**Background**

We build garden machines for a large manufacturer, whose supply terms come up every year. It wants a robotic lawn mower for private gardens that stays inside a buried boundary wire and charges itself. It must suit steady series production, and we must not depend on one source for bearings, seals and fasteners.

**Goals**

- Cut a swath of at least 200 mm. The owner sets the cutting height from 25 to 50 mm without tools.
- Mow at 0.5 m/s or more, and climb 20 degree slopes.
- Run 80 minutes on a charge, at 21.6 V and a mean 62 W.
- Notice a knock from any side, and being lifted. Cutting must end within 2 s of a lift or of a press on a stop control that is reached from above.
- One adult can carry it with one hand, with the fingers well away from the blades.
- The owner can change blades with hand tools, and a workshop the battery.

**Constraints**

- 15,000 a year.
- At most 750 x 600 x 300 mm and 13 kg.
- Outdoors all season in wet grass, sun and rain; splash-proof to IPX4.
- It drives nose first into an existing dock. The dock's sprung tongue carries two contacts 56 mm apart, about 100 mm above the ground, and supplies 40 V at 1.5 A.
- The existing boundary wire carries a 5 kHz signal.
- The safety standard for robotic mowers, IEC 60335-2-107, applies.

## Design

**What the lawn asks**

I design for 11.8 kg, or 116 N. On 20 degrees the slope pulls with 116 x sin 20 = 40 N; with a tenth of the weight for rolling in grass, the wheels must push with about 51 N. A knock at 0.55 m/s carries 0.5 x 11.8 x 0.55² = 1.8 J. Everything below the shell lives in wet clippings.

**Design decisions**

1. **Turning at the wire: two driven rear wheels and two castors.** Steered front wheels on the same 320 mm wheelbase, at 45 degrees of lock, would turn about a point 320 mm to the side, and the mower would have to shunt in every corner. Two separately driven wheels turn it on the spot. They are 210 mm across and 396 mm apart, and carry about three quarters of the weight (estimated centre of mass). Their soft treads have 24 lugs, 6 mm deep.

2. **Climbing: 3.5 N m at each wheel.** The slope needs 51 N x 0.105 m / 2 = 2.7 N m per wheel. A 25 W brushless motor with a 66:1 planetary gearbox gives 3.5 N m rated and 5 N m peak at 50 rpm, which is 0.55 m/s. The tyres need a grip of about 0.5 on the grass when it climbs nose first, and of nearly 0.8 when it backs uphill.

3. **Keeping wheel loads out of the gearbox.** A die-cast housing carries the shaft in a 6001 and a 6000 bearing, 28 mm apart; the wheel's middle is 28 mm further out. With three times the standing load (132 N) and 31 N sideways at the ground, the shaft bends with 132 x 28 + 31 x 105 = 6,950 N mm. On 12 mm that is 41 MPa. The outboard bearing sees 380 N, under a fifth of its static rating. The shaft's inner flats enter the gearbox's slot with 0.1 mm of room, and the two bearings take the wheel's load before it gets there.

4. **Cutting: one disc with three loose blades.** A rigid bar would put the whole rotor's momentum into a stone. A blade of about 2.5 g on a pivot swings back instead. The tips run on a 220 mm circle at 2,200 rpm, or 25 m/s. The 56 W motor drives the disc directly, without a belt to keep dry. A guard dish reaches 8 mm beyond the tips.

5. **Setting the height: move the cutter, not the mower.** Raising the chassis on its wheels would lift 116 N and carry the charging contacts away from the dock's. So only the cutting unit moves, an estimated 1.1 kg. Its motor sits in a keyed cup with three lugs in a helical track of 150 mm lead; 96 degrees of the dial give 20 to 60 mm. So steep a track can run back: the weight turns it with 10.8 N x 150 / 2π = 0.26 N m. A sprung leaf in a ring of 30 notches, 5 mm of height apart, holds about 4 N x 55 mm = 0.2 N m, which is too little by itself.

6. **Feeling a knock and a lift: a floating shell.** A fixed shell with a switch strip at the nose would miss the sides, the tail and a lift, and stopping 1.8 J within 1 mm takes 1,800 N on average. Over 10 mm it takes 180 N. The shell therefore stands on four rubber posts and moves 10 mm each way. At the nose a foam pad joins in after 4 mm. Ball sockets on the posts let the shell rise 10 mm. Four magnets on it face three-axis Hall sensors, which tell a lift from a knock.

7. **Stopping by hand.** A button about 197 mm wide at the tail rests over two sealed switches, one under each end. They change over after 1.5 mm of its 5 mm travel. A third switch senses the display lid. A press, an open lid or a broken lead clears a latch that disables the motor drivers.

8. **Carrying: a handle on the chassis.** The shell's sockets must come off for service, so they can't be the carrying point. A bar under the tail belongs to the tub, with 25 mm for the fingers, which stay 187 mm behind the cutting circle. A lift here doesn't raise the shell off the chassis, so a tilt sensor halts the drives as the nose drops.

9. **Dry electronics: one sealed tub.** Tub and cover close on a 4 mm sponge cord, squeezed to 2.8 mm by 16 screws. Each wheel drive has an O-ring and a lip seal, the cutter a bellows and a lip seal, and the dial an O-ring. A membrane vent lets the room breathe. The battery has its own bay, opened from below.

10. **Energy.** Twelve 18650 cells give 21.6 V x 3.8 Ah = 82 Wh. The dock's 60 W is stepped down to 25.2 V at 2.1 A, or 53 W.

**Making**

- Tub, wheels and guard: PP-GF30, injection moulded; stiff and indifferent to water. Walls are about 3 mm, with draft and rounded roots.
- Skirt, bumper, panels and stop button: ASA, moulded, because they stand in the sun. Every piece has one colour, so none is painted.
- Cover: moulded ABS, shaded by the shell. Window: die-cut PC.
- Motor cup, drum and disc: PA6-GF30. Height sleeve, toothed ring, castor bushes and ball sockets: acetal.
- Bearing housings: aluminium A380, die-cast, with the bearing seats bored.
- Shafts: turned stainless steel. Castor rods: bent stainless bar with milled grooves.
- Blades: blanked from stainless steel 420, hardened and ground.
- Bought: motors, gearboxes, battery, radio, display, switches, rubber posts, dampers, and standard bearings, seals and fasteners.

**Assembly and service**

1. Fit posts, height drum, sleeve, motor cup, toothed ring and detent to the tub.
2. Build each wheel drive on the bench and screw it in from outside; fit the castors.
3. Fit the tub's three boards, the charging port and the leads. The blade motor's leads have a loop for the 40 mm of height travel.
4. Close the cover, which already holds display and radio, then fit the dial, battery, wheels, disc hub, bellows, guard and disc.
5. Build the shell separately, join its one plug, press it onto the four balls and fasten its two straps to the tub.

A blade comes off with one socket screw. The battery is behind six screws and a strap with two.

**Check against the brief**

- Swath: met, 220 mm against 200.
- Height: range met, 20 to 60 mm by hand against 25 to 50; whether the detent holds against the weight and the bellows at both ends is to be tested. A running motor shakes friction loose, so a stiffer leaf must hold the 0.26 N m and the bellows' force alone; the dial will turn harder, so whether a weak hand still manages it is to be tested.
- Speed: 0.55 m/s at rated wheel speed, but not shown on the battery: the motors are rated at 24 V, and 0.55 x 21.6 / 24 = 0.495 m/s, just short of 0.5. Their winding must suit the pack's voltage.
- Slope: torque met, 3.5 against 2.7 N m; grip on wet grass to be tested. It can't be relied on for the 0.8 of backing uphill, so the controller must turn the mower on the spot there.
- Run time: missed by under a minute on paper, 82 Wh / 62 W = 79 minutes. With blade and wheel motors all at rated load the draw is well above 62 W, so the mean on real lawns is to be tested. Cells of 2.2 Ah must replace those of 1.9: 12 x 3.6 V x 2.2 Ah = 95 Wh, or 92 minutes, for a charge that lasts a sixth longer.
- Knocks and lifts: sensed on every side by layout; trip forces to be tested.
- Blades stopped within 2 s: electric braking; to be tested. A disabled driver can't brake, so the latch must also short the blade motor's windings.
- Carrying: distance from the blades met, 187 mm; how a large hand fits the 25 mm gap, and the handle's strength at 3 g, to be tested.
- Blade and battery changes: met, with hand tools.
- Size and mass: size met, 655 x 535 x 270 mm against 750 x 600 x 300; 11.8 kg against 13, to be confirmed by weighing.
- IPX4 and the safety standard: to be tested.
- A season outdoors: ASA suits the sun; the castors' 608 bearings are plain steel in wet clippings and must become stainless.
- Dock: met for contact spacing, 56 mm, and height, 86 to 116 mm. Its supply is only just enough: at 90% efficiency the charger draws 53 / 0.9 = 59 of the 60 W, so this is to be tested, and the charging current lowered if it does worse.
- Boundary wire: three coils tuned to 5 kHz; range to be tested.
- Sources: met for bearings, seals and fasteners. Gearmotors and the radio module are tied to their makers.
- Volume: moulds, dies and presses suit 15,000 a year; not costed.

**Weak spots, all still open**

- A hard jerk on the shell can pull it off its sockets, so the handle is the only carrying point. Someone will still lift by the shell and drop the chassis on a foot: two straps from skirt to tub, slack enough for the float, must each hold 3 x 116 = 348 N.
- The hatch over the height dial has no switch; the owner must press stop first. Some will forget, so it needs a sealed switch in the lid's stop circuit.
- The handle hangs 50 mm above the ground and can touch at a sharp kink in the lawn. Behind the wheels it clears only asin(105 / 175) - atan(55 / 166) = 18.6 degrees, so it scrapes at the foot of a 20 degree slope; the bar must rise by at least 4 mm, and the hem above it and the finger recess must move to keep their gaps.
- The large tub may warp, so its sealing face must be measured on the first mouldings, and the mould corrected to suit.

I have yet to draw the straps and the hatch's switch into the model below, and won't release it without them. The leaf, the cells, the wheel motors' windings, the latch, the handle's bar and the castors' bearings are still the old ones there too, and must also change before release.

design.py (build123d, millimetres) builds the pieces and their assembly, and ends with product, the parts list, where each made piece names the folder of its shop programs. Its other words: bodies: what moves as one, the first standing still; joins: how the copies of a body hold; joints: a tree, each at 0 in the pose drawn; holds_by: the pair that keeps a setting, or hand, or load; stops: copies that meet at the end of a range; couples: gears, screws, belts and cables; followers: pushed along until they touch; rolls: how it runs on the floor; springs: their two ends; cables: drawn only; order: each copy with the way it comes from, and how far; show: about six seconds of the product at work; along: threaded on before the wire is fixed; flexes: a piece that bends as the hinge; bends: pressed aside as the other moves; yearly: how many are made in a year; spec: the ratings, loads, sizes and flows of such a product; turn: leaves its place by turning; drives: what moves each axis; tools: tool points with their payload; unit: two parts of one bought reducer or screw. Part 1 of 4:

FILE: design.py
"""Boundary-wire robotic lawn mower. x across, the nose toward -y, z up from the lawn."""

import math
from bisect import bisect
from functools import cache

from build123d import *


def around(r, count, start=0):
    """Spots on a circle."""
    return [(r * math.cos(a), r * math.sin(a)) for k in range(count) for a in [math.radians(start + 360 * k / count)]]


DRAFT = 1.0
SHUT_OFF = 4.0  # lean of the edges at which one half of a mould shuts on the other
WALL = 3.0
CORNER, ROOT = WALL / 2, WALL / 4  # radii of the mouldings' inside corners: between walls, and at the roots of ribs and bosses
ROOT_BLEND = (1.8, 0.25, 0.1)  # the same round on a curved wall: its reach, how far its ends sink in, its throat

# ---- Shell ----
# Crown of the shell along y: height on the centre line, drop at 130 from it, further drop of the shoulders at 210.
SPINE = [(-330, 134), (-250, 189), (-150, 231), (-50, 257), (50, 270), (140, 262), (220, 243), (280, 217), (325, 156)]
CAMBER = [(-330, 13), (-150, 12), (50, 11), (220, 9), (325, 13)]
ROLL_OFF = [(-330, 15), (-220, 29), (-120, 46), (-40, 43), (20, 30), (80, 12), (150, 7), (220, 11), (280, 38), (325, 55)]
CAMBER_X, ROLL_X, ROLL_SPAN = 130, 110, 100
# Poles of the skirt from nose to tail: foot x, y; knee x, y, z; belt x, y; round at the knee; hollow of the wall.
SKIRT = [
    (0, -321, 0, -318, 145, 0, -292, 9, 0),
    (65, -318, 65, -314, 145, 70, -287, 9, 0),
    (131, -304, 129, -297, 145, 126, -268, 9, 0),
    (194, -276, 188, -264, 145, 173, -239, 9, 0),
    (238, -226, 225, -209, 152, 202, -190, 9, 1),
    (252, -146, 234, -127, 162, 211, -122, 8, 4),
    (256, -68, 235, -52, 168, 213, -54, 8, 6),
    (258, -16, 236, -4, 167, 217, -16, 7, 7),
    (260, 14, 240, 24, 162, 227, 12, 7, 7),
    (262, 38, 251, 46, 148, 233, 35, 4, 0),
    (264, 68, 248, 70, 172, 232, 62, 3, 0),
    (266, 108, 243, 112, 201, 225, 104, 3, 0),
    (267, 152, 244, 164, 207, 223, 158, 3, 0),
    (265, 196, 249, 212, 184, 224, 208, 3, 0),
    (260, 237, 252, 241, 139, 226, 241, 5, 0),
    (245, 274, 240, 271, 122, 216, 264, 14, 0),
    (200, 307, 197, 303, 130, 183, 291, 18, 0),
    (132, 325, 130, 321, 140, 126, 311, 18, 0),
    (63, 327, 63, 324, 147, 62, 317, 18, 0),
    (0, 326, 0, 323, 150, 0, 318, 18, 0),
]
HEM_Z, FOOT_Z, FOOT_FLARE, HEM_RISE = 53, 74, 0.8, (150, 68)  # the hem rises from this y to this height at the tail
SKIRT_WALL, PANEL, RECESS, LEDGE = 3.2, 2.3, 2.4, 4.9  # thickness of the skirt's wall, and depths under the crown
RIM_LAND = 1.5  # depth under the crown of the land below a shoulder's outer rim
SEAM, BELT_BAND = 0.8, 3.5
CORNER_SEAM = [(180, -186), (250, -234)]  # the line in plan of the seam from the bumper up to each shoulder
# Half widths along y of the centre panels and of the shoulders' inner edge.
CENTRE_EDGE = [(-330, 76), (-250, 89), (-100, 114), (0, 126), (100, 132), (200, 128), (260, 115), (330, 85)]
SHOULDER_EDGE = [(-330, 106), (-250, 113), (-100, 131), (0, 139), (100, 141), (200, 141), (330, 143)]
NOSE_CORNER, LID_CORNER, SHOULDER_TIP, SHOULDER_TAIL = 34, 12, 12, 2.5
HATCH_Y, GAP_Y, GAP, LID_Y = -102, 79, 5, 257
STRIP_Y = (-250, 184)
RIDGE_Y, RIDGE_W, RIDGE_H = (-202, -164), 5, 1.8
# Bumper: its ledge, the crease over its chamfer, how far it stands out along the skirt, and its slanted ends (y, z).
LEDGE_Z, LEDGE_FALL, CHIN_Z, CHIN = 131, 4, 69, 9
BUMPER_OUT = [(0, 7.5), (1, 7.5), (2, 8), (3, 6), (3.9, 0.5), (4.5, 0), (6, 0)]
BUMPER_END = [(-147, HEM_Z - 8), (-156, FOOT_Z), (-184, LEDGE_Z - 5), (-191, LEDGE_Z)]
MOUTH_Z, MOUTH_TOP, MOUTH_HALF, MOUTH_SLOPE = 85, 124, 68, 0.9
BUMPER_SCREWS, BUMPER_GUSSET = [(128, -274), (190, -228)], (45, 2, 60)  # the gussets on their bosses: height, radius at the foot, and turn
# A tab and a screw at the hem tie each end of the bumper to the skirt, and a flange stiffens the hem under the mouth.
END_SCREW, END_TAB = (242, -143, 59.5), [(235, -215), (247.4, -215), (246.6, -137), (236.5, -137)]  # at the tab's top; the tab's plan
HEM_FLANGE, HEM_FLANGE_T = [(0, -298), (70, -295), (130, -288), (170, -275.5), (200, -257), (228, -227)], 3.5  # its inner edge keeps clear of the castors and runs out in the wall
# Stop button and its plinth: front y and half width, rear y and half width, heights of the rim.
STOP_PLAN = (LID_Y + 1.5, 102, 307, 74)
STOP_RIM, STOP_TOP, STOP_FLOOR, STOP_TRAVEL = (224, 211), 235, 197, 5
PLINTH = [(160, 6.5, 38), (178, 5.5, 17), (197, 4.4, 3), (218, 3.2, 0), (240, 2, 0)]  # its sections: height, margin round the button, flare of the rear corners
PLINTH_NECK = (4.6, 5)  # margin and flare under the floor of the pocket
STOP_STEMS, STOP_DRAIN, STOP_SEAT = [(-50, 280), (50, 280)], (0, 280), 222
# Plunger switches in the floor of the button's pocket, one under each end of the button and one under the lid: x, y, and how far it is pressed at rest
SWITCHES = [(74, 274, 0.5), (-74, 274, 0.5), (30, 246, 4)]
SWITCH_Z, SWITCH_BODY, SWITCH_TIP, SWITCH_TRAVEL = STOP_FLOOR - WALL, (14, 16), 16.5, 6  # its shoulder, its body under it, its free tip over it; it changes over after 2
FINE_THREAD = (10, 0.75, 9)  # of the switches and of the socket for their leads: diameter, pitch, length
LABEL = (126, 112, 97, 146, 1.0)  # half widths above and below, foot, head, depth
SHOULDER_SCREWS = [(140, -225), (160, -90), (200, 35), (160, 120), (178, 222)]
NOSE_SCREWS = [(55, -245), (80, -135)]
HINGE_BACK = 28  # from the gap's middle to each hinge: either flap swings 2 clear of the other, shut or open
HINGE_Y, HINGE_Z, HINGE_X = (GAP_Y - HINGE_BACK, GAP_Y + HINGE_BACK), 249, (120, 128, 150)  # x: the pin's start, the ear's face, the pin's end
GUTTER_Z = HINGE_Z - (GAP_Y - GAP / 2 - HINGE_Y[0])  # an open flap stands on the gutter's floor, past centre
EAR, HINGE_BORE, GUTTER_X, GUTTER_Y = 4.4, 3.95, 133.5, (HINGE_Y[0] - 8, HINGE_Y[1] + 8)
DRAIN = (126, GAP_Y)  # at the gutter's ends
DAMPER_X, DAMPER_SCREWS, DAMPER_BLADE, FORK_END = (70, 102), [(76, HINGE_Y[1]), (96, HINGE_Y[1])], (4, 9, 114), 117.5  # blade: thick, wide, its end
GATE_Z = 266.5  # the flat for the skirt's sprue, under the hatch
CATCH_Y, CATCH_GAP = (HATCH_Y + 13, LID_Y - 11), (4.5, 1.5)  # pairs of magnets that keep hatch (3 N) and lid (10 N) shut
CATCH_STEM, CATCH_FLOOR = (0, CATCH_Y[1]), 2.5  # the stop button's third stem, which takes the pull of the lid's magnet, and the floor of the boss over it
STOP_SCREWS = [*STOP_STEMS, CATCH_STEM]
POSTS, BALL_Z, BALL_D, LIFT, BUMP, SOCKET_PITCH = [(140, -150), (160, 240)], 188, 16, 10, 10, 32
MAGNET_SEAT = 10.1  # for glued magnets 10 x 3
SHELL_MAGNETS = [(45, -185, 168), (28, 280, 170)]  # lift and bump magnets: x, y, underside
GUSSET_Z = [(176, 230), (179, 196)]  # foot and root of the gussets on their bosses
SIDE_STOP_Y = [(-16, 16), (-22, 4)]  # where the cover's walls beside these bosses start and end
# The float ends fore and aft on ribs that meet the chassis' flange. Ahead, a pad of cellular polyurethane (0.3 MPa at half its thickness) takes the blow first:
# at full speed it shares it with the posts, the brakes and the bumper's own give. The mower reverses at half that speed, which the posts take alone.
BUMP_PAD, BUMP_PAD_GAP, BUMP_PAD_Z = (64, 26, 12), 4, 146
BUMP_RIB_X, BUMP_RIB_ROOT, BUMP_RIB_FOOT, BUMP_RIB = (34.5, 20), (180, 196), 131, 3  # at the nose and at the tail

# ---- Chassis, all of it ----
TUB = [(100, -255), (100, -130), (140, -80), (140, 290), (-140, 290), (-140, -80), (-100, -130), (-100, -255)]
TUB_CORNER, TUB_DRAFT = 20, 1.5
RIM_Z, WING_Z, FLOOR_Z, SUMP_Z, SUMP_Y = 150, 144, 112, 62, 104
GROOVE, GROOVE_Z, FLANGE, CORD = 4.4, RIM_Z - 2.8, 7, 4
COVER_SCREWS = [(55, -265.5), (110.5, -230), (110.5, -165), (150.5, -55), (150.5, 25), (150.5, 100), (150.5, 205), (60, 300.5)]
# The carry handle's bar lies under the hem and BUMP inside the tail, so the shell floats over it and meets an obstacle first
HANDLE_Y, HANDLE_Z, HANDLE_ROUND = (303, 316), (50, 63), (2, 6)  # front and rear; foot and top; the rounds at these
HANDLE_HALF, HANDLE_CELLS, HANDLE_RIB = 72.5, 3, 2  # the bar is cored from below, between cross ribs
ARM_X, ARM_W, ARM_WALL, ARM_DRAFT = COVER_SCREWS[-1][0], 22, 4, 0.6  # its hollow arms take in the bosses of the rear cover screws
ARM_BACK, ARM_FACET, ARM_ROUND = COVER_SCREWS[-1][1] + 5, 30, 5  # their backs at the flange, and the angle of the facets beside these
ARM_TOE, ARM_HEEL = (273, 60), (311, 52.5)  # y, z of their lower edge: under the tub's floor, and in the bar
FINGER_RECESS = (277, 25)  # between the arms, 25 clear of the bar: where it leaves the tub's floor, and its lean
TUB_GATE, GATE_DIMPLE = (0, 130), (6, 1.8)  # the sprue's stub is drilled back into a dimple, under a dome that keeps the floor's thickness
DECK_Z, CONSOLE_Z, CONSOLE = 163, 214, (95, -100, 222)  # half width, front, rear
DISPLAY_Y, KEYPAD_Y, RADIO_Y, VENT_AT, GROMMET_AT = 138, 190, 72, (116, 60), (0, -228)
MAIN_SWITCH_AT, MAIN_SWITCH_CUTOUT, LEAD_SOCKET_AT, LEAD_PLUG_TOP = (68, 148), (12.9, 19.2), (-114, 185), 30
MAIN_SWITCH_GAP, LEAD_GLAND = 1, 1.15  # room for the switch's 1.5 sponge gasket, and for the socket's 1.5 O-ring
BAY, BAY_TOP, BAY_STEP = (80, 184, 262), 112, (64, 80)  # half width, front, rear; ceiling; ledge for the strap
BATTERY, BATTERY_Z, STRAP_X, STRAP, STRAP_R, STRAP_HOLE = (124, 72, 42), 66, 72, (158, 16, 1.2), 4, 4.6
BAY_SCREWS = [(89, 186), (89, 260), (-89, 186), (-89, 260), (0, 175), (0, 271)]
BATTERY_PLAY, BATTERY_PAD = 0.7, (60, 56, 6)  # on each side; the sponge pad is squeezed by a third
BAY_GAP, GASKET = 2, 3  # EPDM sponge, squeezed by a third with about 160 N
GASKET_IN, GASKET_OUT = [(2 * (BAY[0] + grow), BAY[2] - BAY[1] + 2 * grow, 6 + grow) for grow in (0.3, 4.5)]
WINDOW, WINDOW_T, STOP_SPRING = (88, 52, 5), 1.5, (0.8, 10.6, 31)  # the spring's wire, outside and free length
SOCKET_WALL, SOCKET_WIDE, SOCKET_LIP = 1.6, 22, (0.8, 3.5)  # lip: its barb, and how far under the ball's middle it bears
SOCKET_FOOT, SOCKET_SLIT = -BALL_D / 2 - SOCKET_LIP[1] - 3 - LIFT, (2.8, 11, 3.2)  # slit: its width at the foot, its length, and the lean of its sides
BOARD, PAD_CORNER = 1.6, 3
MAIN_BOARD, MAIN_AT = (240, 78), (0, 280, 119)
SENSOR_BOARD, SENSOR_AT, SENSOR_HOLES = (150, 44), (0, -190, 149), [(-68, -15), (68, -15), (-68, 15), (68, 15)]
PANEL_BOARD, PANEL_AT, PANEL_HOLES = (100, 96), (0, 160, 196), [(-45, -42), (45, -42), (-45, 42), (45, 42)]
CHARGER_BOARD, CHARGER_AT, CHARGER_HOLES = (120, 64), (0, -126, 127), [(-31, -17), (31, -17), (-31, 17), (31, 17)]
# Sockets, by their middles on each board.
CHARGER_PLUGS = {"dock": (-6, -16), "main": (-14, 15)}
MAIN_PLUGS = {"right motor": (-100, 4), "right halls": (-100, 22), "left motor": (100, 4), "left halls": (100, 22), "blade motor": (-64, 4), "blade halls": (-64, 22),
              "battery": (66, 4), "switch": (50, 4), "thermistor": (28, 22), "charge": (46, 22), "sensors": (68, 22), "panel": (-36, 22), "shell": (-10, 30)}
SENSOR_PLUG, DISPLAY_PINS = (20, 15), 18.75
PANEL_PLUGS = {"main": (-34, 6), "keypad": (8, 30), "radio": (36, 6)}
PORT_Z, PORT_SCREWS, CONTACT_AT, CONTACT_T = 76, [(45, -243), (-45, -243)], (28, -284, 86), 1.5
CONTACT_W, CONTACT_H, CONTACT_FOOT, CONTACT_HOLE, CONTACT_BORE, CONTACT_FLAP, CONTACT_R = 12, 30, 20, 13, 3.8, (9, 4, 40), 3  # flap: starts above the foot, length, angle

# ---- Wheel drives. Lengths along the axle count from the middle of the mower. ----
WHEEL_R, AXLE_Y = 105, 150
WHEEL_IN, WHEEL_OUT, RIM_R, RIM_KEY, TREAD_R, LUGS = 180, 216, 94, 1, 99, 24
GEAR_RATIO, GEAR_FACE, COLLAR_FACE, SPIGOT_D, HOUSING_END = 66, 134, 150, 58, 182
FLANGE_HALF, CAP_R, CAP_SEAT, CAP_BRIM, CAP_LIPS = 34, 19, 210, 1.5, (15, 135, 255)
DRIVE_SCREWS = [(a * 28, b * 28) for a in (1, -1) for b in (1, -1)]
GEAR_SCREWS = around(22, 4)
WHEEL_BEARINGS, BEARING_W, SEAT_R, HUB = (138, 166), 8, [(d - 0.012) / 2 for d in (26, 28)], (186, 205)  # a 6000 inboard and a 6001 outboard, in M7 seats
# The wheel's moulded-in brass hub: across its flats, its groove (diameter, width), its bore (diameter, across the flats) and lead-in, and the radius of the plastic round it.
HUB_HEX, HUB_GROOVE, HUB_DRIVE, HUB_MOUTH, HUB_R = 19, (18, 4), (12.02, 10.02), 12.6, 13.2
# Wheel shaft: diameter and where each step ends, from the gearbox's end; the groove for DIN 471 10; the flats. Each bearing is tight only on its own seat.
SHAFT_START = 124
SHAFT_STEPS = [(9.96, 135), (10.01, WHEEL_BEARINGS[0] + BEARING_W + 0.5), (11.8, WHEEL_BEARINGS[1] - 0.5), (12.01, WHEEL_BEARINGS[1] + BEARING_W), (16, HUB[0]), (11.96, HUB[1] - 1), (10, 220)]
SHAFT_GROOVE, SHAFT_RELIEF, SHAFT_FLATS = (9.6, WHEEL_BEARINGS[0] - 1.1, WHEEL_BEARINGS[0]), (7.8, 2.65), ((7.9, 135), (9.96, HUB[0]))

# ---- Castors ----
CASTOR_AT, CASTOR_R, CASTOR_W, TRAIL = (140, -195), 45, 36, 25
ROD_D, ROD_BEND, ROD_LEG, ROD_RUN_Z, ROD_TOP, ROD_END = 8, 12, 32, 99, 162, -19
TOWER_Z, CASTOR_HUB, CLIP_GROOVE = (115, 155), 13.5, (6, 0.75)  # the hub has room between its washers to swell in wet grass
STEM_CLIP, AXLE_CLIPS, RING_GROOVE, BUSH_R = 158.8, (-16.5, 15.75), (7.6, 0.9), 8.5  # grooves for DIN 6799 6 and DIN 471 8

# ---- Cutting unit. It is drawn at a cutting height of 40. ----
SPINDLE_Y, CUT_Z, CUT_RANGE, CUT_CIRCLE = -20, 40, 20, 220
LEAD, NOTCHES = 150, 30  # a notch for each 5 of height
DIAL_SWING = CUT_RANGE * 360 / LEAD
CUP_R, CUP_Z, CUP_TOP, LUG_Z, LUG_D, LUG_R = 41.5, 66, 160, 156, 6, 49.4
DRUM_Z, DRUM_SCREWS, RING_Z, RING_R, DIAL_Z = FLOOR_Z + WALL, around(61, 4), 184, 59, (215.5, 234)
DRUM_R, DRUM_SEAL_Z, SLEEVE_R, DIAL_R = 67, DRUM_Z - 3.4, 49.4, 43.5
LEAF_X, LEAF_SCREWS, LEAF_W, LEAF_T, LEAF_R, LEAF_LEG = 55, (38, 54), 10, 0.76, 3.1, 2
LEAF_ROOT, LEAF_DIP, NOTCH_W = 31, 6, 6  # where the leaf leaves its seat, and its slope from there
LEAF_Z, LEAF_END, LEAF_HOLE, LEAF_NOSE = RING_Z + WALL + 4.5, LEAF_SCREWS[1] + 6, 3.8, (2 * LEAF_R + LEAF_T + LEAF_LEG) * math.sqrt(0.5)
LEAF_ARM = (LEAF_ROOT - LEAF_NOSE) / math.cos(math.radians(LEAF_DIP))
MOTOR_SCREWS, GUARD_SCREWS, DISC_SCREWS = around(19, 4), around(33.5, 4, 45), around(17, 3, 60)
DISC_R, DISC_Z, PIVOT_R, PIVOT_Z, GUARD_R, GUARD_Z = 95, 50, 85, CUT_Z + 0.8, 118.2, CUT_Z + 6
DISC_RIM_Z, INSERT = PIVOT_Z + 1.8, (5.6, 6, 7.1, 0.8)  # the pivots' flanged inserts: body and flange, each as diameter and length
BLADE_W, BLADE_T, BLADE_HEEL, BLADE_HOLE, BLADE_BEVEL = 18, 0.6, 10, 6.3, 20
BLADE_TIP = round(math.sqrt((CUT_CIRCLE / 2) ** 2 - (BLADE_W / 2) ** 2) - PIVOT_R, 1)
# Disc hub: flange, pilot, labyrinth rim (outside, inside, height), bore.
HUB_D, HUB_T, HUB_PILOT, HUB_RIM, HUB_BORE = 44, 8, (16, 5), (27, 23, 4), 8
HUB_KEYWAY, SPINDLE_D, SPINDLE_END = (2, 5), 10, DISC_Z - HUB_PILOT[1] + 0.5  # for the motor's key DIN 6885 2 x 2: width and reach; its shaft above the shoulder; its end
# Blade screw: head, shoulder and thread, each as diameter and length; socket.
SCREW_HEAD, SCREW_SHOULDER, SCREW_THREAD, SCREW_SOCKET = (10, 3.2), (6, 1.0), (4, 7), (3, 2)


# ---- Modelling aids ----
def both(spots):
    """Each spot on the left and on the right."""
    return [(side * s[0], *s[1:]) for s in spots for side in (1, -1)]


def lean(height, draft=DRAFT):
    return abs(height) * math.tan(math.radians(draft))


def peg(d, z0, z1, at=(0, 0), draft=0.6):
    """A boss or cored hole, d across at z0, that tapers toward z1."""
    plane = Plane((at[0], at[1], z0), x_dir=(1, 0, 0), z_dir=(0, 0, z1 - z0))
    if not draft:
        return Solid.make_cylinder(d / 2, abs(z1 - z0), plane)
    return Solid.make_cone(d / 2, d / 2 - lean(z1 - z0, draft), abs(z1 - z0), plane)


def rod(d, z0, z1, at=(0, 0)):
    return peg(d, z0, z1, at, 0)


def root_blends(room, where):
    """Blends for the roots of upright ribs on the curved wall of a room. They run out at their ends, or on into the floor above an upright wall."""
    sharp, faces, blends, (reach, sink, throat) = creases(room, 1, where), faces_by_edge(room), [], ROOT_BLEND
    for side in room.faces():
        roots, into_rib = [edge for edge in side.edges() if edge in sharp], side.normal_at()
        for path in Wire.combine(roots) if roots and abs(into_rib.Z) < 0.02 else []:
            steps, sections = int(path.length / 2.5), []
            for k in range(1, steps) if steps > 4 else []:
                at, along = path @ (k / steps), path @ ((k + 1) / steps) - path @ ((k - 1) / steps)
                root = min(roots, key=lambda edge: edge.distance_to(at))
                into_wall = next(face for face in faces[root] if not face.is_same(side)).normal_at(at)
                a, b = into_wall.cross(along).normalized(), along.cross(into_rib).normalized()  # along the wall, and up the rib
                a, b = (-a, -b) if a.dot(into_rib) > 0 else (a, b)
                if k in (1, steps - 1):
                    onward = along.normalized() * (-1 if k == 1 else 1)
                    at += onward * 4.5 if onward.Z > 0.9 else (a + b) * -0.4
                toe, waist, shin = at + a * reach - b * sink, at + (a + b) * throat, at + b * reach - a * sink
                sections.append(Wire([Edge.make_bezier(toe, waist, waist, shin), *Wire.make_polygon([shin, at - a - b, toe], close=False).edges()]))
            blends += [Solid.make_loft(sections)] if sections else []
    return blends


def banded(*bands):
    """A solid lofted band by band, each through its own sections and from where the last one ends."""
    sides = [face for sections in bands for face in Shell.make_loft(sections).faces()]
    return Solid(Shell([Face(bands[0][0]), *sides, Face(bands[-1][-1])])).fix()


def footed(d, z0, z1, at=(0, 0), draft=0.6, root=ROOT):
    """A boss like peg, with a round at its root."""
    plane, high, tilt = Plane((at[0], at[1], z0), x_dir=(1, 0, 0), z_dir=(0, 0, z1 - z0)), abs(z1 - z0), math.radians(draft)
    reach = root * math.tan(math.pi / 4 - tilt / 2)
    toe, shin = (d / 2 + reach, 0, 0), (d / 2 - reach * math.sin(tilt), 0, reach * math.cos(tilt))
    sides = Wire.make_polygon([shin, (d / 2 - lean(high, draft), 0, high), (0, 0, high), (0, 0, 0), toe], close=False)
    return plane * Solid.revolve(Face(Wire([*sides.edges(), Edge.make_tangent_arc(toe, (-1, 0, 0), shin)])), 360, Axis.Z)


def outline(corners, radius=0.0, grow=0.0):
    """A counterclockwise polygon, moved outward by grow, with round corners."""
    points, wire = [Vector(*c) for c in corners], []
    for a, b, c in zip(points[-1:] + points, points, points[1:] + points[:1]):
        u, v = (b - a).normalized(), (c - b).normalized()
        p = b + (u + v).cross(Vector(0, 0, 1)) * (grow / (1 + u.dot(v)))
        r = radius + math.copysign(1, u.cross(v).Z) * grow if radius else 0
        back = r * math.tan(math.acos(u.dot(v)) / 2)
        wire.append((p - u * back, p + v * back, u))
    edges = []
    for (start, end, way), (following, _, _) in zip(wire, wire[1:] + wire[:1]):
        edges += [Edge.make_tangent_arc(start, way, end), Edge.make_line(end, following)] if radius else [Edge.make_line(end, following)]
    return Wire(edges)


def block(corners, z0, z1, radius=0.0, grow=0.0, draft=DRAFT):
    """A drafted prism that has its size at z0 and tapers toward z1."""
    if not draft:
        return Solid.extrude(Face(Pos(0, 0, z0) * outline(corners, radius, grow)), (0, 0, z1 - z0))
    return Solid.make_loft([Pos(0, 0, z0) * outline(corners, radius, grow), Pos(0, 0, z1) * outline(corners, radius, grow - lean(z1 - z0, draft))], ruled=True)


def oblong(x0, x1, y0, y1):
    (x0, x1), (y0, y1) = sorted((x0, x1)), sorted((y0, y1))
    return [(x0, y0), (x1, y0), (x1, y1), (x0, y1)]


def brick(x0, x1, y0, y1, z0, z1):
    return block(oblong(x0, x1, y0, y1), z0, z1, draft=0)


def rib(a, b, z0, z1, thick=2.0, draft=0.6):
    """A rib from a to b with its root at z0."""
    a, b = Vector(*a), Vector(*b)
    n = (b - a).normalized().cross(Vector(0, 0, thick / 2))
    return block([tuple(p)[:2] for p in (a + n, b + n, b - n, a - n)], z0, z1, draft=draft)


def cross(x, y, z0, z1):
    """Two crossed ribs with their root at z0."""
    return rib((x - 4.5, y), (x + 4.5, y), z0, z1, 1.9) + rib((x, y - 4.5), (x, y + 4.5), z0, z1, 1.9)


def turned(profile, axis=Axis.Z):
    """The body of revolution of a profile (radius, height)."""
    return Solid.revolve(Face(Wire.make_polygon([(r, 0, z) for r, z in profile])), 360, axis)


def across(profile, x0=-300, x1=300):
    """The prism along x of a side profile (y, z)."""
    return Solid.extrude(Face(Wire.make_polygon([(x0, y, z) for y, z in profile])), (x1 - x0, 0, 0))


def upright(face, z0=0, z1=300):
    return Solid.extrude(Pos(0, 0, z0) * face, (0, 0, z1 - z0))


def faces_by_edge(part):
    sides = {}
    for face in part.faces():
        for edge in face.edges():
            sides.setdefault(edge, []).append(face)
    return sides


def creases(part, way, where=None):
    """The sharp inside (-1) or outside (1) edges of a part; where(x, y, z) chooses among them by their middles."""
    found = []
    for edge, faces in faces_by_edge(part).items():
        if len(faces) == 2 and edge.length > 0.01 and (not where or where(*edge @ 0.5)):
            first, second = (face.normal_at(edge @ 0.5) for face in faces)
            if first.get_angle(second) > 30 and way * first.cross(second).dot(edge % 0.5) > 0:
                found.append(edge)
    return found


def inside_corners(builder, where=None):
    return creases(builder.part, -1, where)


def softened(body, outside, inside=0.0, where=None):
    """The body with its inside edges rounded, and then its outside edges."""
    for way, radius in ((-1, inside), (1, outside)):
        if radius:
            body = body.fillet(radius, creases(body, way, where))
    return body


def fair(rows):
    """The natural cubic spline through rows (t, value), as a function."""
    t, v = zip(*rows)
    h, bend = [b - a for a, b in zip(t, t[1:])], [0.0] * len(t)
    for _ in range(40):
        for i in range(1, len(t) - 1):
            bend[i] = (3 * ((v[i + 1] - v[i]) / h[i] - (v[i] - v[i - 1]) / h[i - 1]) - (h[i - 1] * bend[i - 1] + h[i] * bend[i + 1]) / 2) / (h[i - 1] + h[i])

    def value(s):
        i = min(max(bisect(t, s) - 1, 0), len(h) - 1)
        b = (s - t[i]) / h[i]
        return (1 - b) * v[i] + b * v[i + 1] + (((1 - b) ** 3 - 1 + b) * bend[i] + (b**3 - b) * bend[i + 1]) * h[i] ** 2 / 6

    return value


# ---- The skin that skirt, bumper and panels are cut from ----
spine, camber, roll_off, centre_edge, shoulder_edge, bumper_out = map(fair, (SPINE, CAMBER, ROLL_OFF, CENTRE_EDGE, SHOULDER_EDGE, BUMPER_OUT))
UP = Vector(0, 0, 1)
TAIL = len(SKIRT) - 1


def crown(x, y, depth=0.0):
    """Height of the shell's top, or of the surface that lies depth under it."""
    if not depth:
        return spine(y) - camber(y) * (x / CAMBER_X) ** 2 - roll_off(y) * (max(abs(x) - ROLL_X, 0) / ROLL_SPAN) ** 3
    return crown(x, y) - depth * math.hypot(1, crown(x + 0.5, y) - crown(x - 0.5, y), crown(x, y + 0.5) - crown(x, y - 0.5))


@cache
def dome(depth=0.0):
    """All that lies under the crown."""
    sections = []
    for y in range(-320, 341, 20):
        arch = Edge.make_spline([(x, y, crown(x, y, depth)) for x in range(-260, 261, 26)], parameters=list(range(21)))
        sections.append(Wire([arch, *Wire.make_polygon([arch @ 1, (260, y, -300), (-260, y, -300), arch @ 0], close=False).edges()]))
    return Solid.make_loft(sections)


def station(u):
    """The skirt at u, from 0 at the nose to TAIL: foot, knee, belt, round and hollow."""
    i = math.floor(u)
    t = u - i
    weights = ((1 - t) ** 3, 3 * t**3 - 6 * t * t + 4, -3 * t**3 + 3 * t * t + 3 * t + 1, t**3)
    poles = [[v * (-1 if k in (0, 2, 5) and not 0 <= j <= TAIL else 1) for k, v in enumerate(SKIRT[min(abs(j), 2 * TAIL - j)])] for j in range(i - 1, i + 3)]
    s = [sum(w * p[k] for w, p in zip(weights, poles)) / 6 for k in range(9)]
    return Vector(s[0], s[1], FOOT_Z), Vector(*s[2:5]), Vector(s[5], s[6], 0), s[7], s[8]


def outward(u, line=0, step=0.25):
    """The level normal of the foot (0), knee (1) or belt (2)."""
    return (station(u + step)[line] - station(u - step)[line]).cross(UP).normalized()


def belt(u, inset=0.0):
    return station(u)[2] - outward(u, 2, 0.5) * inset


def profile(u, depth, top):
    """Points of the skirt from hem to crown at u, depth inside its wall and top under its crown."""
    foot, knee, _, radius, hollow = station(u)
    out, edge = outward(u), belt(u, 0.9 * depth)
    on = lambda p: Vector(p.X, p.Y, crown(p.X, p.Y, top))
    rim, waist = belt(u) + UP * crown(belt(u).X, belt(u).Y), (foot + knee) / 2 - out * hollow - UP * 8
    below, above, along = (waist - knee).normalized(), (rim - knee).normalized(), station(u + 0.25)[1] - station(u - 0.25)[1]
    wall_in, band_in = along.cross(below).normalized(), above.cross(along).normalized()
    low, high = knee + below * radius + wall_in * depth, knee + above * radius + band_in * depth
    knee += (wall_in + band_in) * (depth / (1 + wall_in.dot(band_in)))
    foot, waist = foot - out * depth, waist - out * depth
    if top > depth and u > TAIL - 2:  # inside the tail, the knee ends under the crown
        high = knee + (high - knee) * min(1, (on(edge).Z - 2 - knee.Z) / (high.Z - knee.Z))
    curve = lambda a, b, c: [a * (1 - t) ** 2 + b * (2 * t * (1 - t)) + c * t * t for t in (0, 0.25, 0.5, 0.75, 1)]
    inward = [on(edge * (1 - 0.72 * (k / 11) ** 1.3)) for k in range(12)]
    hem = foot + out * FOOT_FLARE + UP * (HEM_Z - FOOT_Z - depth)
    return [[hem, foot], curve(foot, waist, low), curve(low, knee, high), [high, inward[0]], inward, [inward[-1], Vector(inward[-1].X, inward[-1].Y, 290 - top)]]


def ring(points):
    """The closed curve through the right half's points, from nose to tail, and their mirror images."""
    points = [Vector(0, *tuple(points[0])[1:]), *points[1:-1], Vector(0, *tuple(points[-1])[1:])]
    ways = [Vector(points[1].X, 0, 0), Vector(-points[-2].X, 0, 0)]
    right = Edge.make_spline(points, ways, parameters=list(range(len(points))), scale=False)
    left = Edge.make_spline([Vector(-p.X, p.Y, p.Z) for p in points[::-1]], ways[::-1], parameters=list(range(len(points))), scale=False)
    return Wire([right, left])


@cache
def skin(depth=0.0, top=0.0):
    """The shell as one body: hem, wall, knee, band and crown, each lofted through its rings."""
    profiles = [profile(k / 2, depth, top) for k in range(2 * TAIL + 1)]
    bands = [[ring([p[b][k] for p in profiles]) for k in range(len(band))] for b, band in enumerate(profiles[0])]
    faces = [face for rings in bands for face in Shell.make_loft(rings, ruled=len(rings) == 2).faces()]
    return Solid(Shell([*faces, Face(bands[0][0]), Face(bands[-1][-1])])).fix()


def lane(edge, grow, y0, y1):
    """The plan between the curve edge, moved out by grow, and its mirror image."""
    sides = [Edge.make_spline([(s * (edge(y) + grow), y) for y in range(-330, 331, 30)]) for s in (1, -1)]
    whole = Face(Wire([sides[0], Edge.make_line(sides[0] @ 1, sides[1] @ 1), sides[1], Edge.make_line(sides[1] @ 0, sides[0] @ 0)]))
    return (whole & Face(outline(oblong(-300, 300, y0, y1)))).face()


@cache
def belt_plan(grow):
    return Face(ring([belt(k / 2, BELT_BAND - grow) for k in range(2 * TAIL + 1)]))


@cache
def centre_plan(grow=0.0):
    plan = (belt_plan(grow) & lane(centre_edge, grow, -325, LID_Y + grow)).face()
    plan = plan.fillet_2d(NOSE_CORNER + grow, [v for v in plan.vertices() if v.Y < 0 and abs(v.X) > 1])
    return plan.fillet_2d(LID_CORNER + grow, [v for v in plan.vertices() if v.Y > 0])


@cache
def shoulder_plan(grow=0.0):
    plan = (belt_plan(grow) - lane(shoulder_edge, -grow, -325, 325)).faces().sort_by(Axis.X)[-1]
    plan = plan.fillet_2d(SHOULDER_TIP + grow, [v for v in plan.vertices() if v.Y < 0])
    return plan.fillet_2d(SHOULDER_TAIL + grow, [v for v in plan.vertices() if v.Y > 0])


def strip_lane(grow):
    return Face(outline([(70, STRIP_Y[0] - grow), (135, STRIP_Y[0] - grow), (160, -100), (160, STRIP_Y[1] + grow), (70, STRIP_Y[1] + grow)]))


# ---- Shell pieces ----
def cup_z(x, y):
    """Floor of the cup in the skirt that takes a panel's boss."""
    return round(crown(x, y, PANEL) - 11)


def catch_z(y):
    """Underside of a flap's magnet."""
    return round(crown(0, y, PANEL) - 6.5)


def keeper_z(flap):
    """Top of the magnet that faces it: in the skirt for the hatch (0), on the stop button for the lid (1)."""
    return catch_z(CATCH_Y[flap]) - CATCH_GAP[flap]


def ledge_z(y):
    return LEDGE_Z + lean(1) * (y + 190)


def bumper_side(gap):
    """The room of the bumper, seen from the side."""
    corner = BUMPER_END[-1][0]
    return across([(-400, HEM_Z - 8), *[(y + gap, z) for y, z in BUMPER_END[:-1]], (corner + gap, ledge_z(corner) + gap), (-400, ledge_z(-400) + gap)])


def mouth(grow=0.0):
    """The funnel through the bumper."""
    def section(y, flare):
        z, half = MOUTH_Z - flare - grow, MOUTH_HALF + 0.9 * flare + 0.42 * grow
        wide = half + MOUTH_SLOPE * (160 - z)
        return Plane.XZ.offset(-y) * outline([(-half, z), (half, z), (wide, 160), (-wide, 160)], 12 + grow)
    return Solid.make_loft([section(-340, 14), section(-285, -13)], ruled=True)


def stop_outline(grow, flare=0.0):
    y0, x0, y1, x1 = STOP_PLAN
    return outline([(-x0, y0), (x0, y0), (x1 + 0.9 * flare, y1), (-x1 - 0.9 * flare, y1)], 5 + flare / 2, grow)


def stop_rim(y):
    return STOP_RIM[0] + (STOP_RIM[1] - STOP_RIM[0]) * (y - STOP_PLAN[0]) / (STOP_PLAN[2] - STOP_PLAN[0])


def stop_body(grow, z0, z1, spread=0.0):
    return Solid.make_loft([Pos(0, 0, z0) * stop_outline(grow), Pos(0, 0, z1) * stop_outline(grow + spread)], ruled=True)


def plinth_body():
    """The stop button's plinth, which blends into the tail."""
    return Solid.make_loft([Pos(0, 0, z) * stop_outline(margin, flare) for z, margin, flare in PLINTH])


def plinth_room():
    """The room inside the plinth, with a cove under the floor of the button's pocket."""
    (margin, flare), turns = PLINTH_NECK, [math.radians(a) for a in range(0, 81, 20)]
    z = STOP_FLOOR - 3 - CORNER * math.sin(turns[-1])
    cove = [Pos(0, 0, z + CORNER * math.sin(a)) * stop_outline(margin - SKIRT_WALL - CORNER * (1 - math.cos(a)), flare) for a in turns]
    return banded([*[Pos(0, 0, z) * stop_outline(margin - SKIRT_WALL, flare) for z, margin, flare in PLINTH[:2]], cove[0]], cove)


def label_recess(grow=0.0):
    top, foot, z0, z1, _ = LABEL
    return Solid.extrude(Face(Plane.XZ.offset(-300) * outline([(-foot, z0), (foot, z0), (top, z1), (-top, z1)], 7, grow)), (0, 80, 0))


def trough(grow, z0):
    """The gutter under the hinge gap."""
    return softened(block(oblong(-GUTTER_X, GUTTER_X, *GUTTER_Y), 300, z0, 4, grow + 1.3), CORNER + grow, where=lambda x, y, z: z < z0 + 1)


def keeper_well(grow, z0):
    """The bay of the stop button's pocket that takes the lid's catch and its switch."""
    x, y, _ = SWITCHES[2]
    return block(oblong(-9, x + 12, y - 11.5, STOP_PLAN[0] + 8), z0, 250, 4, grow, -1)


def stop_pocket(wall, z0):
    """The pocket for the stop button, or the body that stands wall outside it. The round at its floor stays clear of the button's hem."""
    body = stop_body(0.6 + wall, z0, 250, 0.8) + keeper_well(wall, z0)
    return softened(body, 0 if wall else 0.6, CORNER + 2.8 - wall, lambda x, y, z: z < 249)


def switch_tip(k):
    """Where the button or the lid touches that switch."""
    return SWITCH_Z + SWITCH_TIP - SWITCHES[k][2]


FLANGE_Y = (min(y for _, y in TUB) - FLANGE, max(y for _, y in TUB) + FLANGE)
BUMP_PAD_Y = FLANGE_Y[0] - BUMP_PAD_GAP - BUMP_PAD[2]


def bump_ribs():
    """The ribs from the nose wall with the pad's seat between them, and the ribs from the tail wall."""
    nose, tail = [y + s * (BUMP - lean(root - RIM_Z, 0.6)) for y, s, root in zip(FLANGE_Y, (-1, 1), BUMP_RIB_ROOT)]
    seat, x = BUMP_PAD_Y + lean(BUMP_RIB_ROOT[0] - BUMP_PAD_Z, 0.6) - BUMP_RIB / 2, BUMP_RIB_X[0]
    ahead = [rib(a, b, BUMP_RIB_ROOT[0], BUMP_RIB_FOOT, BUMP_RIB) for a, b in (((-x, seat), (x, seat)), ((x, -325), (x, nose)), ((-x, -325), (-x, nose)))]
    return [softened(ahead[0].fuse(*ahead[1:]), 0, ROOT), *[rib((s * BUMP_RIB_X[1], tail), (s * BUMP_RIB_X[1], 335), BUMP_RIB_ROOT[1], BUMP_RIB_FOOT, BUMP_RIB) for s in (1, -1)]]


def gussets(x, y, foot, root, toe=6, turn=0):
    cone = Pos(x, y) * turned([(0, foot), (toe, foot), (toe + 0.45 * (root - foot), root), (0, root)])
    return [rib((x - a, y - b), (x + a, y + b), root, foot, 2.8) & cone for a, b in around(35, 4, turn)[:2]]


def bumper_boss(x, y):
    """A gusseted boss over a tab on the bumper's ledge."""
    z, (high, toe, turn) = ledge_z(y), BUMPER_GUSSET
    return peg(7.4, z - 1, 200, (x, y), -0.6).fuse(*gussets(x, y, z + 0.5, z + high, toe, math.copysign(turn, x))).cut(bumper_side(0), peg(3.36, z - 2, 201, (x, y), 0.5))


def end_boss(x, y, z):
    """The boss over a tab at the bumper's end, tied to the skirt's wall by a rib."""
    tie = rib((x, y), (x + math.copysign(15, x), y), FOOT_Z + 10, z + 0.5, 2.4)
    return peg(7.4, z, LEDGE_Z, (x, y), -0.6) + tie - peg(3.36, z - 1, LEDGE_Z, (x, y), 0.5)


@cache
def skirt_outside():
    """The skirt as the cavity forms it."""
    sides = [upright(plan, 100) for plan in (shoulder_plan(SEAM), strip_lane(SEAM))]
    panels = upright(centre_plan(SEAM), 100).fuse(*sides, *[s.mirror(Plane.YZ) for s in sides])
    windows = (centre_plan(-7) & Face(outline(oblong(-200, 200, CATCH_Y[0] + 13, CATCH_Y[1] - 17)))).face() - Face(outline(oblong(-200, 200, GUTTER_Y[0] - 16, GUTTER_Y[1] + 7)))
    windows = [upright(f, 200) for f in windows.faces()] + [block(oblong(s * 172, s * 196, y0, y1), 260, 150, 10) for s in (1, -1) for y0, y1 in ((-70, 10), (65, 195))]
    saddles = [block(oblong(s * 120, s * (HINGE_X[2] + 0.5), y - 2.1, y + 2.1), HINGE_Z - 2.1, 280, draft=-0.6) for s in (1, -1) for y in HINGE_Y]
    saddles = [softened(slot, CORNER, where=lambda x, y, z: z < HINGE_Z and 121 < abs(x) < HINGE_X[2]) for slot in saddles]
    cups = [softened(peg(9, cup_z(x, y), 280, (x, y), -1), ROOT) + rod(3.9, cup_z(x, y) - 4, cup_z(x, y) + 1, (x, y)) for x, y in both(SHOULDER_SCREWS + NOSE_SCREWS)]
    cups.append(softened(peg(16, keeper_z(0), 280, (0, CATCH_Y[0]), -1), ROOT) + rod(MAGNET_SEAT, keeper_z(0) - 3, keeper_z(0), (0, CATCH_Y[0])))
    holes = [peg(d, GUTTER_Z + 1, GUTTER_Z - 4, at) for d, spots in ((6, [DRAIN]), (4.6, DAMPER_SCREWS)) for at in both(spots)]
    pocket = stop_pocket(0, STOP_FLOOR).fuse(*[peg(d, STOP_FLOOR + 1, STOP_FLOOR - 6, at) for d, at in [(7.8, s) for s in STOP_SCREWS] + [(FINE_THREAD[0] + 0.4, s) for s in SWITCHES] + [(8, STOP_DRAIN)]])
    plinth = plinth_body() & across([(262, 100), (330, 100), (330, stop_rim(330)), (262, stop_rim(262))])
    seams = [rib(*[(s * x, y) for x, y in CORNER_SEAM], 190, LEDGE_Z - 10, 2.2) for s in (1, -1)]
    with BuildPart() as p:
        add([skin(), plinth], clean=False)
        add([sunk - skin(LABEL[4], LABEL[4]) for sunk in (label_recess(), *seams)], clean=False, mode=Mode.SUBTRACT)
        add(panels - dome(RECESS), clean=False, mode=Mode.SUBTRACT)
        add([trough(0, GUTTER_Z).fuse(*saddles, *windows, *holes), pocket, *cups], clean=False, mode=Mode.SUBTRACT)
        add(brick(-60, 60, 0, GAP_Y, GATE_Z, 300), clean=False, mode=Mode.SUBTRACT)
    return p.part.solid()


def socket_screws(x, y):
    return [(x, y + s * SOCKET_PITCH / 2) for s in (1, -1)]

@cache
def skirt_room():
    """The room inside the skirt, with the notches for bumper and tail, as the core forms it."""
    pad_z = BALL_Z + BALL_D / 2
    tongue = mouth(-0.8) & brick(-200, 200, -400, 0, MOUTH_TOP, 200)
    tail = across([(HEM_RISE[0] - 60, HEM_Z - 5), (400, HEM_Z - 5), (400, HEM_RISE[1] + 5), (340, HEM_RISE[1])])
    gutter = trough(2.8, GUTTER_Z - 3)
    saddles = [block(oblong(s * GUTTER_X, s * (HINGE_X[2] + 3), y - 4.6, y + 4.6), HINGE_Z - 4.6, 280, draft=-1) for s in (1, -1) for y in HINGE_Y]
    bosses = [peg(13.6, cup_z(x, y) - 2.4, 280, (x, y), -1) for x, y in both(SHOULDER_SCREWS + NOSE_SCREWS)]
    bosses.append(peg(20.6, keeper_z(0) - 2.4, 280, (0, CATCH_Y[0]), -1) + peg(14.4, keeper_z(0) - 2.4, keeper_z(0) - 5.2, (0, CATCH_Y[0])))
    bosses += [bumper_boss(*at) for at in both(BUMPER_SCREWS)] + [end_boss(*at) for at in both([END_SCREW])]
    for x, y in both(POSTS):
        bosses += [peg(4.4, pad_z, 250, (x, y), -0.6)] + [peg(7, pad_z, 250, s, -0.6) - peg(2.8, pad_z - 1, 251, s, 0.5) for s in socket_screws(x, y)]
    for x, y, z, span in both([(*magnet, span) for magnet, span in zip(SHELL_MAGNETS, GUSSET_Z)]):
        bosses.append(peg(13, z, 260, (x, y), -0.6).fuse(*gussets(x, y, *span)) - rod(MAGNET_SEAT, z - 1, z + 3, (x, y)) - peg(8.8, z, 261, (x, y)))
    bridge = brick(-85, 85, -110, GAP_Y + 20, 200, 300) - dome(LEDGE + 0.4)
    # each boss, by its middle, and the ring round it in which its root lies
    roots = [(at, 6, 9) for at in both(SHOULDER_SCREWS + NOSE_SCREWS)] + [((0, CATCH_Y[0]), 10, 12)] + [(at, 3, 26) for at in both(BUMPER_SCREWS)]
    roots += [(at, 2, 5) for post in both(POSTS) for at in (post, *socket_screws(*post))] + [(at[:2], 5.5, 28) for at in both(SHELL_MAGNETS)]
    at_root = lambda x, y, z: any(near < math.dist((x, y), at) < far for at, near, far in roots)
    with BuildPart() as p:
        add(skin(SKIRT_WALL, LEDGE), clean=False)
        add([gutter, stop_pocket(2.8, STOP_FLOOR - 3)], clean=False, mode=Mode.SUBTRACT)
        add(softened(p.part.solid(), CORNER, where=lambda x, y, z: STOP_FLOOR < z < 280 and abs(x) < GUTTER_X + 5 and y > GUTTER_Y[0] - 5), clean=False, mode=Mode.REPLACE)
        add([bumper_side(0.5) - tongue, tail, plinth_room()], clean=False)
        add(bridge, clean=False, mode=Mode.SUBTRACT)
        add([*saddles, *bosses], clean=False, mode=Mode.SUBTRACT)
        add(softened(p.part.solid(), ROOT, where=at_root), clean=False, mode=Mode.REPLACE)
        add(bump_ribs(), clean=False, mode=Mode.SUBTRACT)
        add(root_blends(p.part.solid(), lambda x, y, z: abs(x) < 40 and (y < -270 or y > 305) and BUMP_RIB_FOOT < z < STOP_FLOOR - 4), clean=False, mode=Mode.SUBTRACT)
    return p.part.solid()


@cache
def make_skirt():
    with BuildPart() as p:
        add(skirt_outside(), clean=False)
        add(skirt_room(), clean=False, mode=Mode.SUBTRACT)
    return p.part


def bumper_hem(y):
    return HEM_Z - lean(1) * (y + 150)


def bumper_body(depth):
    """The bumper before its ends and mouth are cut: chamfer, face and ledge."""
    rows = []
    for k in range(19):
        u = k * (0.3 + 0.003 * depth)
        foot, knee = station(u)[:2]
        out, proud = outward(u), max(bumper_out(u), 0)
        wall = lambda z: foot + (knee - foot) * ((z - FOOT_Z) / (knee.Z - FOOT_Z))
        level = lambda p, z: Vector(p.X, p.Y, z)
        top, chin = wall(LEDGE_Z) - out * depth, foot + out * (proud - CHIN * min(proud / 6, 1) - 1.25 * depth + 0.3)
        rows.append([
            level(chin, bumper_hem(chin.Y) - 0.2 * depth),
            level(foot + out * (proud + 0.4 - depth), CHIN_Z + (FOOT_Z - CHIN_Z) * min(u / 4.5, 1) ** 3 + 0.3 * depth),
            level(top + out * (0.85 * proud + 0.5), ledge_z(top.Y) - LEDGE_FALL - 0.6 * depth),
            level(top - out * 0.3, ledge_z((top - out * 0.3).Y) - depth),
        ])
        if depth:  # inside, a cove joins face and ledge
            _, crease, face, ledge = rows[-1]
            start, end = face + (crease - face).normalized() * 2 * CORNER, level(ledge - out * 2 * CORNER, ledge_z((ledge - out * 2 * CORNER).Y) - depth)
            rows[-1][2:] = [start * (1 - t) ** 3 + face * (3 * t * (1 - t) ** 2) + ledge * (3 * t * t * (1 - t)) + end * t**3 for t in (n / 6 for n in range(7))]
    wires = []
    for line in zip(*rows):
        half = [Vector(0, line[0].Y, line[0].Z), *line[1:]]
        arc = Edge.make_spline([Vector(-p.X, p.Y, p.Z) for p in half[:0:-1]] + half, parameters=list(range(2 * len(half) - 1)))
        wires.append(Wire([arc, Edge.make_line(arc @ 1, arc @ 0)]))
    if not depth:
        return Solid.make_loft(wires, ruled=True)
    return Solid(Shell([*Shell.make_loft(wires[:3], ruled=True).faces(), *Shell.make_loft(wires[2:]).faces(), Face(wires[0]), Face(wires[-1])])).fix()


def hem_flange():
    """The flange at the bumper's hem, and all that lies under and ahead of it."""
    edge, (x, y) = Edge.make_spline([(-x, y) for x, y in HEM_FLANGE[:0:-1]] + HEM_FLANGE), HEM_FLANGE[-1]
    plan = Wire([edge, *Wire.make_polygon([(x, y), (x, -340), (-x, -340), (-x, y)], close=False).edges()])
    return upright(Face(plan), -10) & across([(-340, -10), (0, -10), *[(at, bumper_hem(at) + HEM_FLANGE_T) for at in (0, -340)]])


def end_tabs():
    """The tabs at the bumper's ends, which lap inside the skirt and taper toward the rear."""
    (_, at, top), (front, rear) = END_SCREW, (END_TAB[0][1], END_TAB[-1][1])
    side = [(y, top - WALL / 2 + s * (WALL / 2 + lean(1, 0.55) * (at - y))) for y, s in ((front, -1), (rear, -1), (rear, 1), (front, 1))]
    tab = block(END_TAB, HEM_Z, FOOT_Z, PAD_CORNER, draft=0) & across(side)
    return [tab, tab.mirror(Plane.YZ)]


@cache
def bumper_room():
    """All that lies behind the bumper, as the core forms it: its hollow, the edges of its shelf, flange and tabs, and its ends."""
    shelf = Face(ring([Vector(*tuple(station(k / 2)[1])[:2]) - outward(k / 2) * min(2 + 2.5 * max(k - 2, 0), 10) for k in range(2 * TAIL + 1)]))
    tabs = [block([(x - 8 - flare, -330), (x + 8 + flare, -330), (x + 8, y + 7), (x - 8, y + 7)], 100, 220, draft=0) for x, y in both(BUMPER_SCREWS) for flare in [lean(y + 337, SHUT_OFF)]]
    behind = across([(BUMPER_END[0][0], 0), *BUMPER_END, (BUMPER_END[-1][0] - 8, LEDGE_Z + 6), (BUMPER_END[-1][0] - 8, 200), (0, 200), (0, 0)])
    with BuildPart() as p:
        add(softened(bumper_body(WALL) - mouth(WALL), CORNER, where=lambda x, y, z: y < -286 and z > CHIN_Z + 3), clean=False)
        add([upright(shelf, 60, 200).cut(*tabs), behind], clean=False)
        add([hem_flange(), *end_tabs()], clean=False, mode=Mode.SUBTRACT)
    at_hem = lambda x, y, z: y < BUMPER_END[1][0] and bumper_hem(y) + 1 < z < CHIN_Z - 3
    coved = softened(p.part.solid(), CORNER, where=lambda x, y, z: abs(x) < 1 and at_hem(x, y, z))
    return softened(coved, ROOT, where=lambda x, y, z: abs(x) > END_TAB[0][0] and at_hem(x, y, z))


BUMPER_SEATS = [(x, y, top - WALL + 0.2) for x, y, top in both([*[(x, y, ledge_z(y)) for x, y in BUMPER_SCREWS], END_SCREW])]


def bumper_holes(z0=HEM_Z):
    """Screw holes in the tabs, with level seats for the heads."""
    return [rod(9, z0, z, (x, y)) + rod(4.6, z, z + 2 * WALL, (x, y)) for x, y, z in BUMPER_SEATS]


@cache
def make_bumper():
    with BuildPart() as p:
        add(bumper_body(0) - mouth(), clean=False)
        add(bumper_room(), clean=False, mode=Mode.SUBTRACT)
        add(bumper_holes(), clean=False, mode=Mode.SUBTRACT)
    return p.part


def panel_bosses(spots):
    """Screw bosses under a panel, down to the skirt's cups."""
    return [(peg(7.2, cup_z(x, y), 280, (x, y), -0.6) - peg(2.8, cup_z(x, y) - 1, crown(x, y, PANEL) - 1.2, (x, y), 0.5)) for x, y in spots]


def panel(plan, below=()):
    """A panel of the crown, with the features below it."""
    with BuildPart() as p:
        add(upright(plan, 100))
        add(dome(), mode=Mode.INTERSECT)
        add(dome(PANEL).cut(*below) if below else dome(PANEL), mode=Mode.SUBTRACT)
    return p.part


def centre_part(y0, y1):
    return (centre_plan() & Face(outline(oblong(-200, 200, y0, y1)))).face()


def hinge_ears(y):
    """Ears for the pins on the hinge line at y."""
    ears = [Solid.make_loft([Plane.YZ.offset(s * x) * outline([(y - 4, HINGE_Z - 4.5), (y + 4, HINGE_Z - 4.5), (y + 8, 280), (y - 8, 280)], 3) for x in (HINGE_X[1] - EAR, HINGE_X[1])]) for s in (1, -1)]
    return [ear - hinge_bore(y) for ear in ears]


def damper_forks():
    """Pockets under the lid that drop over the dampers' blades."""
    (thick, wide, end), y, z = DAMPER_BLADE, HINGE_Y[1], HINGE_Z - DAMPER_BLADE[1] / 2
    fork = block(oblong(DAMPER_X[1] + 1, FORK_END, y - 5, y + 5), z, 280, draft=-1) - block(oblong(DAMPER_X[1], end + 0.5, y - thick / 2 - 0.2, y + thick / 2 + 0.2), z - 0.1, 281, draft=0.55)
    return [fork, fork.mirror(Plane.YZ)]


def catch_boss(y):
    z = catch_z(y)
    return peg(13, z, 280, (0, y), -0.6) - rod(MAGNET_SEAT, z - 1, z + 3, (0, y)) - peg(8.8, z, 281, (0, y))


def hinge_bore(y):
    return Solid.make_cylinder(HINGE_BORE / 2, 400, Plane.YZ.offset(-200).shift_origin((-200, y, HINGE_Z)))


def rim_land():
    """What a shoulder loses under its outer rim: a level land, where the upright edge and the steep underside would meet in a feather."""
    rim, sections = max(belt_plan(0).edges(), key=lambda e: e.center().X), []
    for t in (0.09 + 0.8 * k / 90 for k in range(91)):
        at, out = rim @ t, (rim % t).cross(UP)
        at += UP * crown(at.X, at.Y, RIM_LAND)
        out *= math.copysign(1, out.dot(at))
        sections.append(Wire.make_polygon([at + out * a - UP * b for a, b in ((2, 0), (-4, 0), (-4, 8), (2, 8))]))
    return Solid.make_loft(sections)


@cache
def make_left_shoulder():
    with BuildPart() as p:
        add(panel(shoulder_plan(), panel_bosses(SHOULDER_SCREWS)))
        add(rim_land(), mode=Mode.SUBTRACT)
    return p.part


def make_right_shoulder():
    return mirror(make_left_shoulder(), Plane.YZ)


def strip_plan():
    return strip_lane(0).cut(centre_plan(SEAM), shoulder_plan(SEAM)).faces().sort_by(SortBy.AREA)[-1]


@cache
def make_left_strip():
    return panel(strip_plan())


def make_right_strip():
    return mirror(make_left_strip(), Plane.YZ)


@cache
def make_nose_panel():
    y0, y1 = RIDGE_Y
    seat = Plane((0, (y0 + y1) / 2, (crown(0, y0) + crown(0, y1)) / 2), x_dir=(1, 0, 0), z_dir=(0, crown(0, y0) - crown(0, y1), y1 - y0))
    with BuildPart() as p:
        add(panel(centre_part(-330, HATCH_Y - SEAM / 2), panel_bosses(both(NOSE_SCREWS))))
        for z, shrink in ((-0.8, 0), (RIDGE_H + 0.3, 2.6)):  # the ridge that meets the dock's arm
            with BuildSketch(seat.offset(z)):
                SlotOverall(y1 - y0 + 4 - 2.5 * shrink, RIDGE_W + 0.6 - shrink, rotation=90)
        loft()
    return p.part


@cache
def make_hatch():
    return panel(centre_part(HATCH_Y + SEAM / 2, GAP_Y - GAP / 2), [*hinge_ears(HINGE_Y[0]), catch_boss(CATCH_Y[0])])


@cache
def make_lid():
    return panel(centre_part(GAP_Y + GAP / 2, 330), [*hinge_ears(HINGE_Y[1]), *damper_forks(), catch_boss(CATCH_Y[1]), cross(*SWITCHES[2][:2], STOP_TOP + 3, switch_tip(2))])


def stop_cap(depth):
    """The faceted crown of the stop button."""
    y0, x0, y1, x1 = STOP_PLAN

    def section(front, half_front, rear, half_rear, radius, grow, z, fall):
        plan = outline([(-half_front, front), (half_front, front), (half_rear, rear), (-half_rear, rear)], radius, grow)
        slope = Plane((0, y0, z), x_dir=(1, 0, 0), z_dir=(0, fall, 1))
        return Wire((upright(Face(plan), 150, 300) & Face.make_rect(600, 600, slope)).face().outer_wire().edges())

    hem = (*STOP_PLAN, 5, -depth, STOP_FLOOR + STOP_TRAVEL - 0.4 * depth, 0)
    rim = (*STOP_PLAN, 5, -0.4 - depth, STOP_RIM[0] + 2 - 0.5 * depth, (STOP_RIM[0] - STOP_RIM[1]) / (y1 - y0))
    roof = (y0 + 10, 72, y1 - 14, 60, 4, -0.5 * depth, STOP_TOP + 1 - depth, 0.08)
    if not depth:
        return Solid.make_loft([section(*s) for s in (hem, rim, roof)], ruled=True)
    # inside, coves join the facets
    middle = (roof[0] + 10, roof[1] - 10, roof[2] - 10, roof[3] - 10, *roof[4:])
    mix = lambda a, b, t: [p + (q - p) * t for p, q in zip(a, b)]
    cove = lambda a, b, c: [section(*mix(mix(mix(b, a, 0.15), b, k / 4), mix(b, mix(b, c, 0.15), k / 4), k / 4)) for k in range(5)]
    lower, upper = cove(hem, rim, roof), cove(rim, roof, middle)
    return banded([section(*hem), lower[0]], lower, [lower[-1], upper[0]], upper)


@cache
def make_stop_button():
    foot, hem, roof, catch = STOP_FLOOR - 3, STOP_FLOOR + STOP_TRAVEL, STOP_TOP - 3.5, CATCH_STEM
    with BuildPart() as p:
        add(stop_cap(0))
        add(stop_cap(2.5), mode=Mode.SUBTRACT)
        add([peg(7.2, foot, roof + 1.5, at, -0.5) - peg(3.36, foot - 1, roof - 1, at, 0.5) for at in STOP_STEMS])
        add([rib((x + 3.2 * a, y + 3.2 * b), (x + 6 * a, y + 6 * b), roof + 1.5, STOP_SEAT, 1.8) for x, y in STOP_STEMS for a, b in around(1, 3, 90)])
        # Pressed at one end, the button rocks on the far stem, and the near switch still travels 4 of the 5.
        add([softened(cross(x, y, STOP_TOP, switch_tip(k)), 0, ROOT) & stop_cap(1.2) for k, (x, y, _) in enumerate(SWITCHES[:2])])
        fillet(inside_corners(p, lambda x, y, z: any(2.5 < math.dist((x, y), at) < 8 and z > STOP_SEAT + 0.1 for at in STOP_STEMS)), 0.5)
        # the lid's catch, which sinks with the button and lets the lid go
        add([peg(14.4, hem, keeper_z(1), catch), *[rib((x, catch[1] + 5), (x, STOP_PLAN[0] + 1.5), hem, keeper_z(1) - 4) for x in (-3.5, 3.5)]])
        fillet(inside_corners(p, lambda x, y, z: y < STOP_PLAN[0] + 1 and z < keeper_z(1) - 5), ROOT)
        add(peg(7.2, foot, hem, catch, -0.5))
        add([rod(MAGNET_SEAT, keeper_z(1) - 3, keeper_z(1), catch), peg(8.8, keeper_z(1), hem + CATCH_FLOOR, catch), peg(3.36, foot - 1, hem + CATCH_FLOOR, catch, 0.5)], mode=Mode.SUBTRACT)
    return p.part


def socket_bore():
    """The inside of a socket, from its flange at z = 0 down; the ball may sink by LIFT before the lip holds it."""
    lip = -BALL_D / 2 - SOCKET_LIP[1] - LIFT
    return turned([(0, 1), (BALL_D / 2 + 0.3, 1), (BALL_D / 2 + 0.1, lip + 1.3), (BALL_D / 2 - SOCKET_LIP[0], lip), (0, lip)])


def socket_slits():
    wide, long, draft = SOCKET_SLIT
    return [rib(a, (-a[0], -a[1]), SOCKET_FOOT, SOCKET_FOOT + long, wide, draft) for a in around(12, 4, 45)[:2]]


def make_ball_socket():
    foot = SOCKET_FOOT
    with BuildPart() as p:
        add(block(oblong(-SOCKET_WIDE / 2, SOCKET_WIDE / 2, -SOCKET_PITCH / 2 - 5, SOCKET_PITCH / 2 + 5), -SOCKET_WALL, 0, 6))
        add(peg(BALL_D + 0.6 + 2 * SOCKET_WALL, -SOCKET_WALL, foot))
        add(socket_bore(), mode=Mode.SUBTRACT)
        add(turned([(0, foot + 3), (BALL_D / 2 - SOCKET_LIP[0], foot + 3), (BALL_D / 2 + 0.5, foot), (0, foot)]), mode=Mode.SUBTRACT)
        add(socket_slits(), mode=Mode.SUBTRACT)
        add([rod(3.9, -3, 1, s) for s in socket_screws(0, 0)], mode=Mode.SUBTRACT)
    return p.part
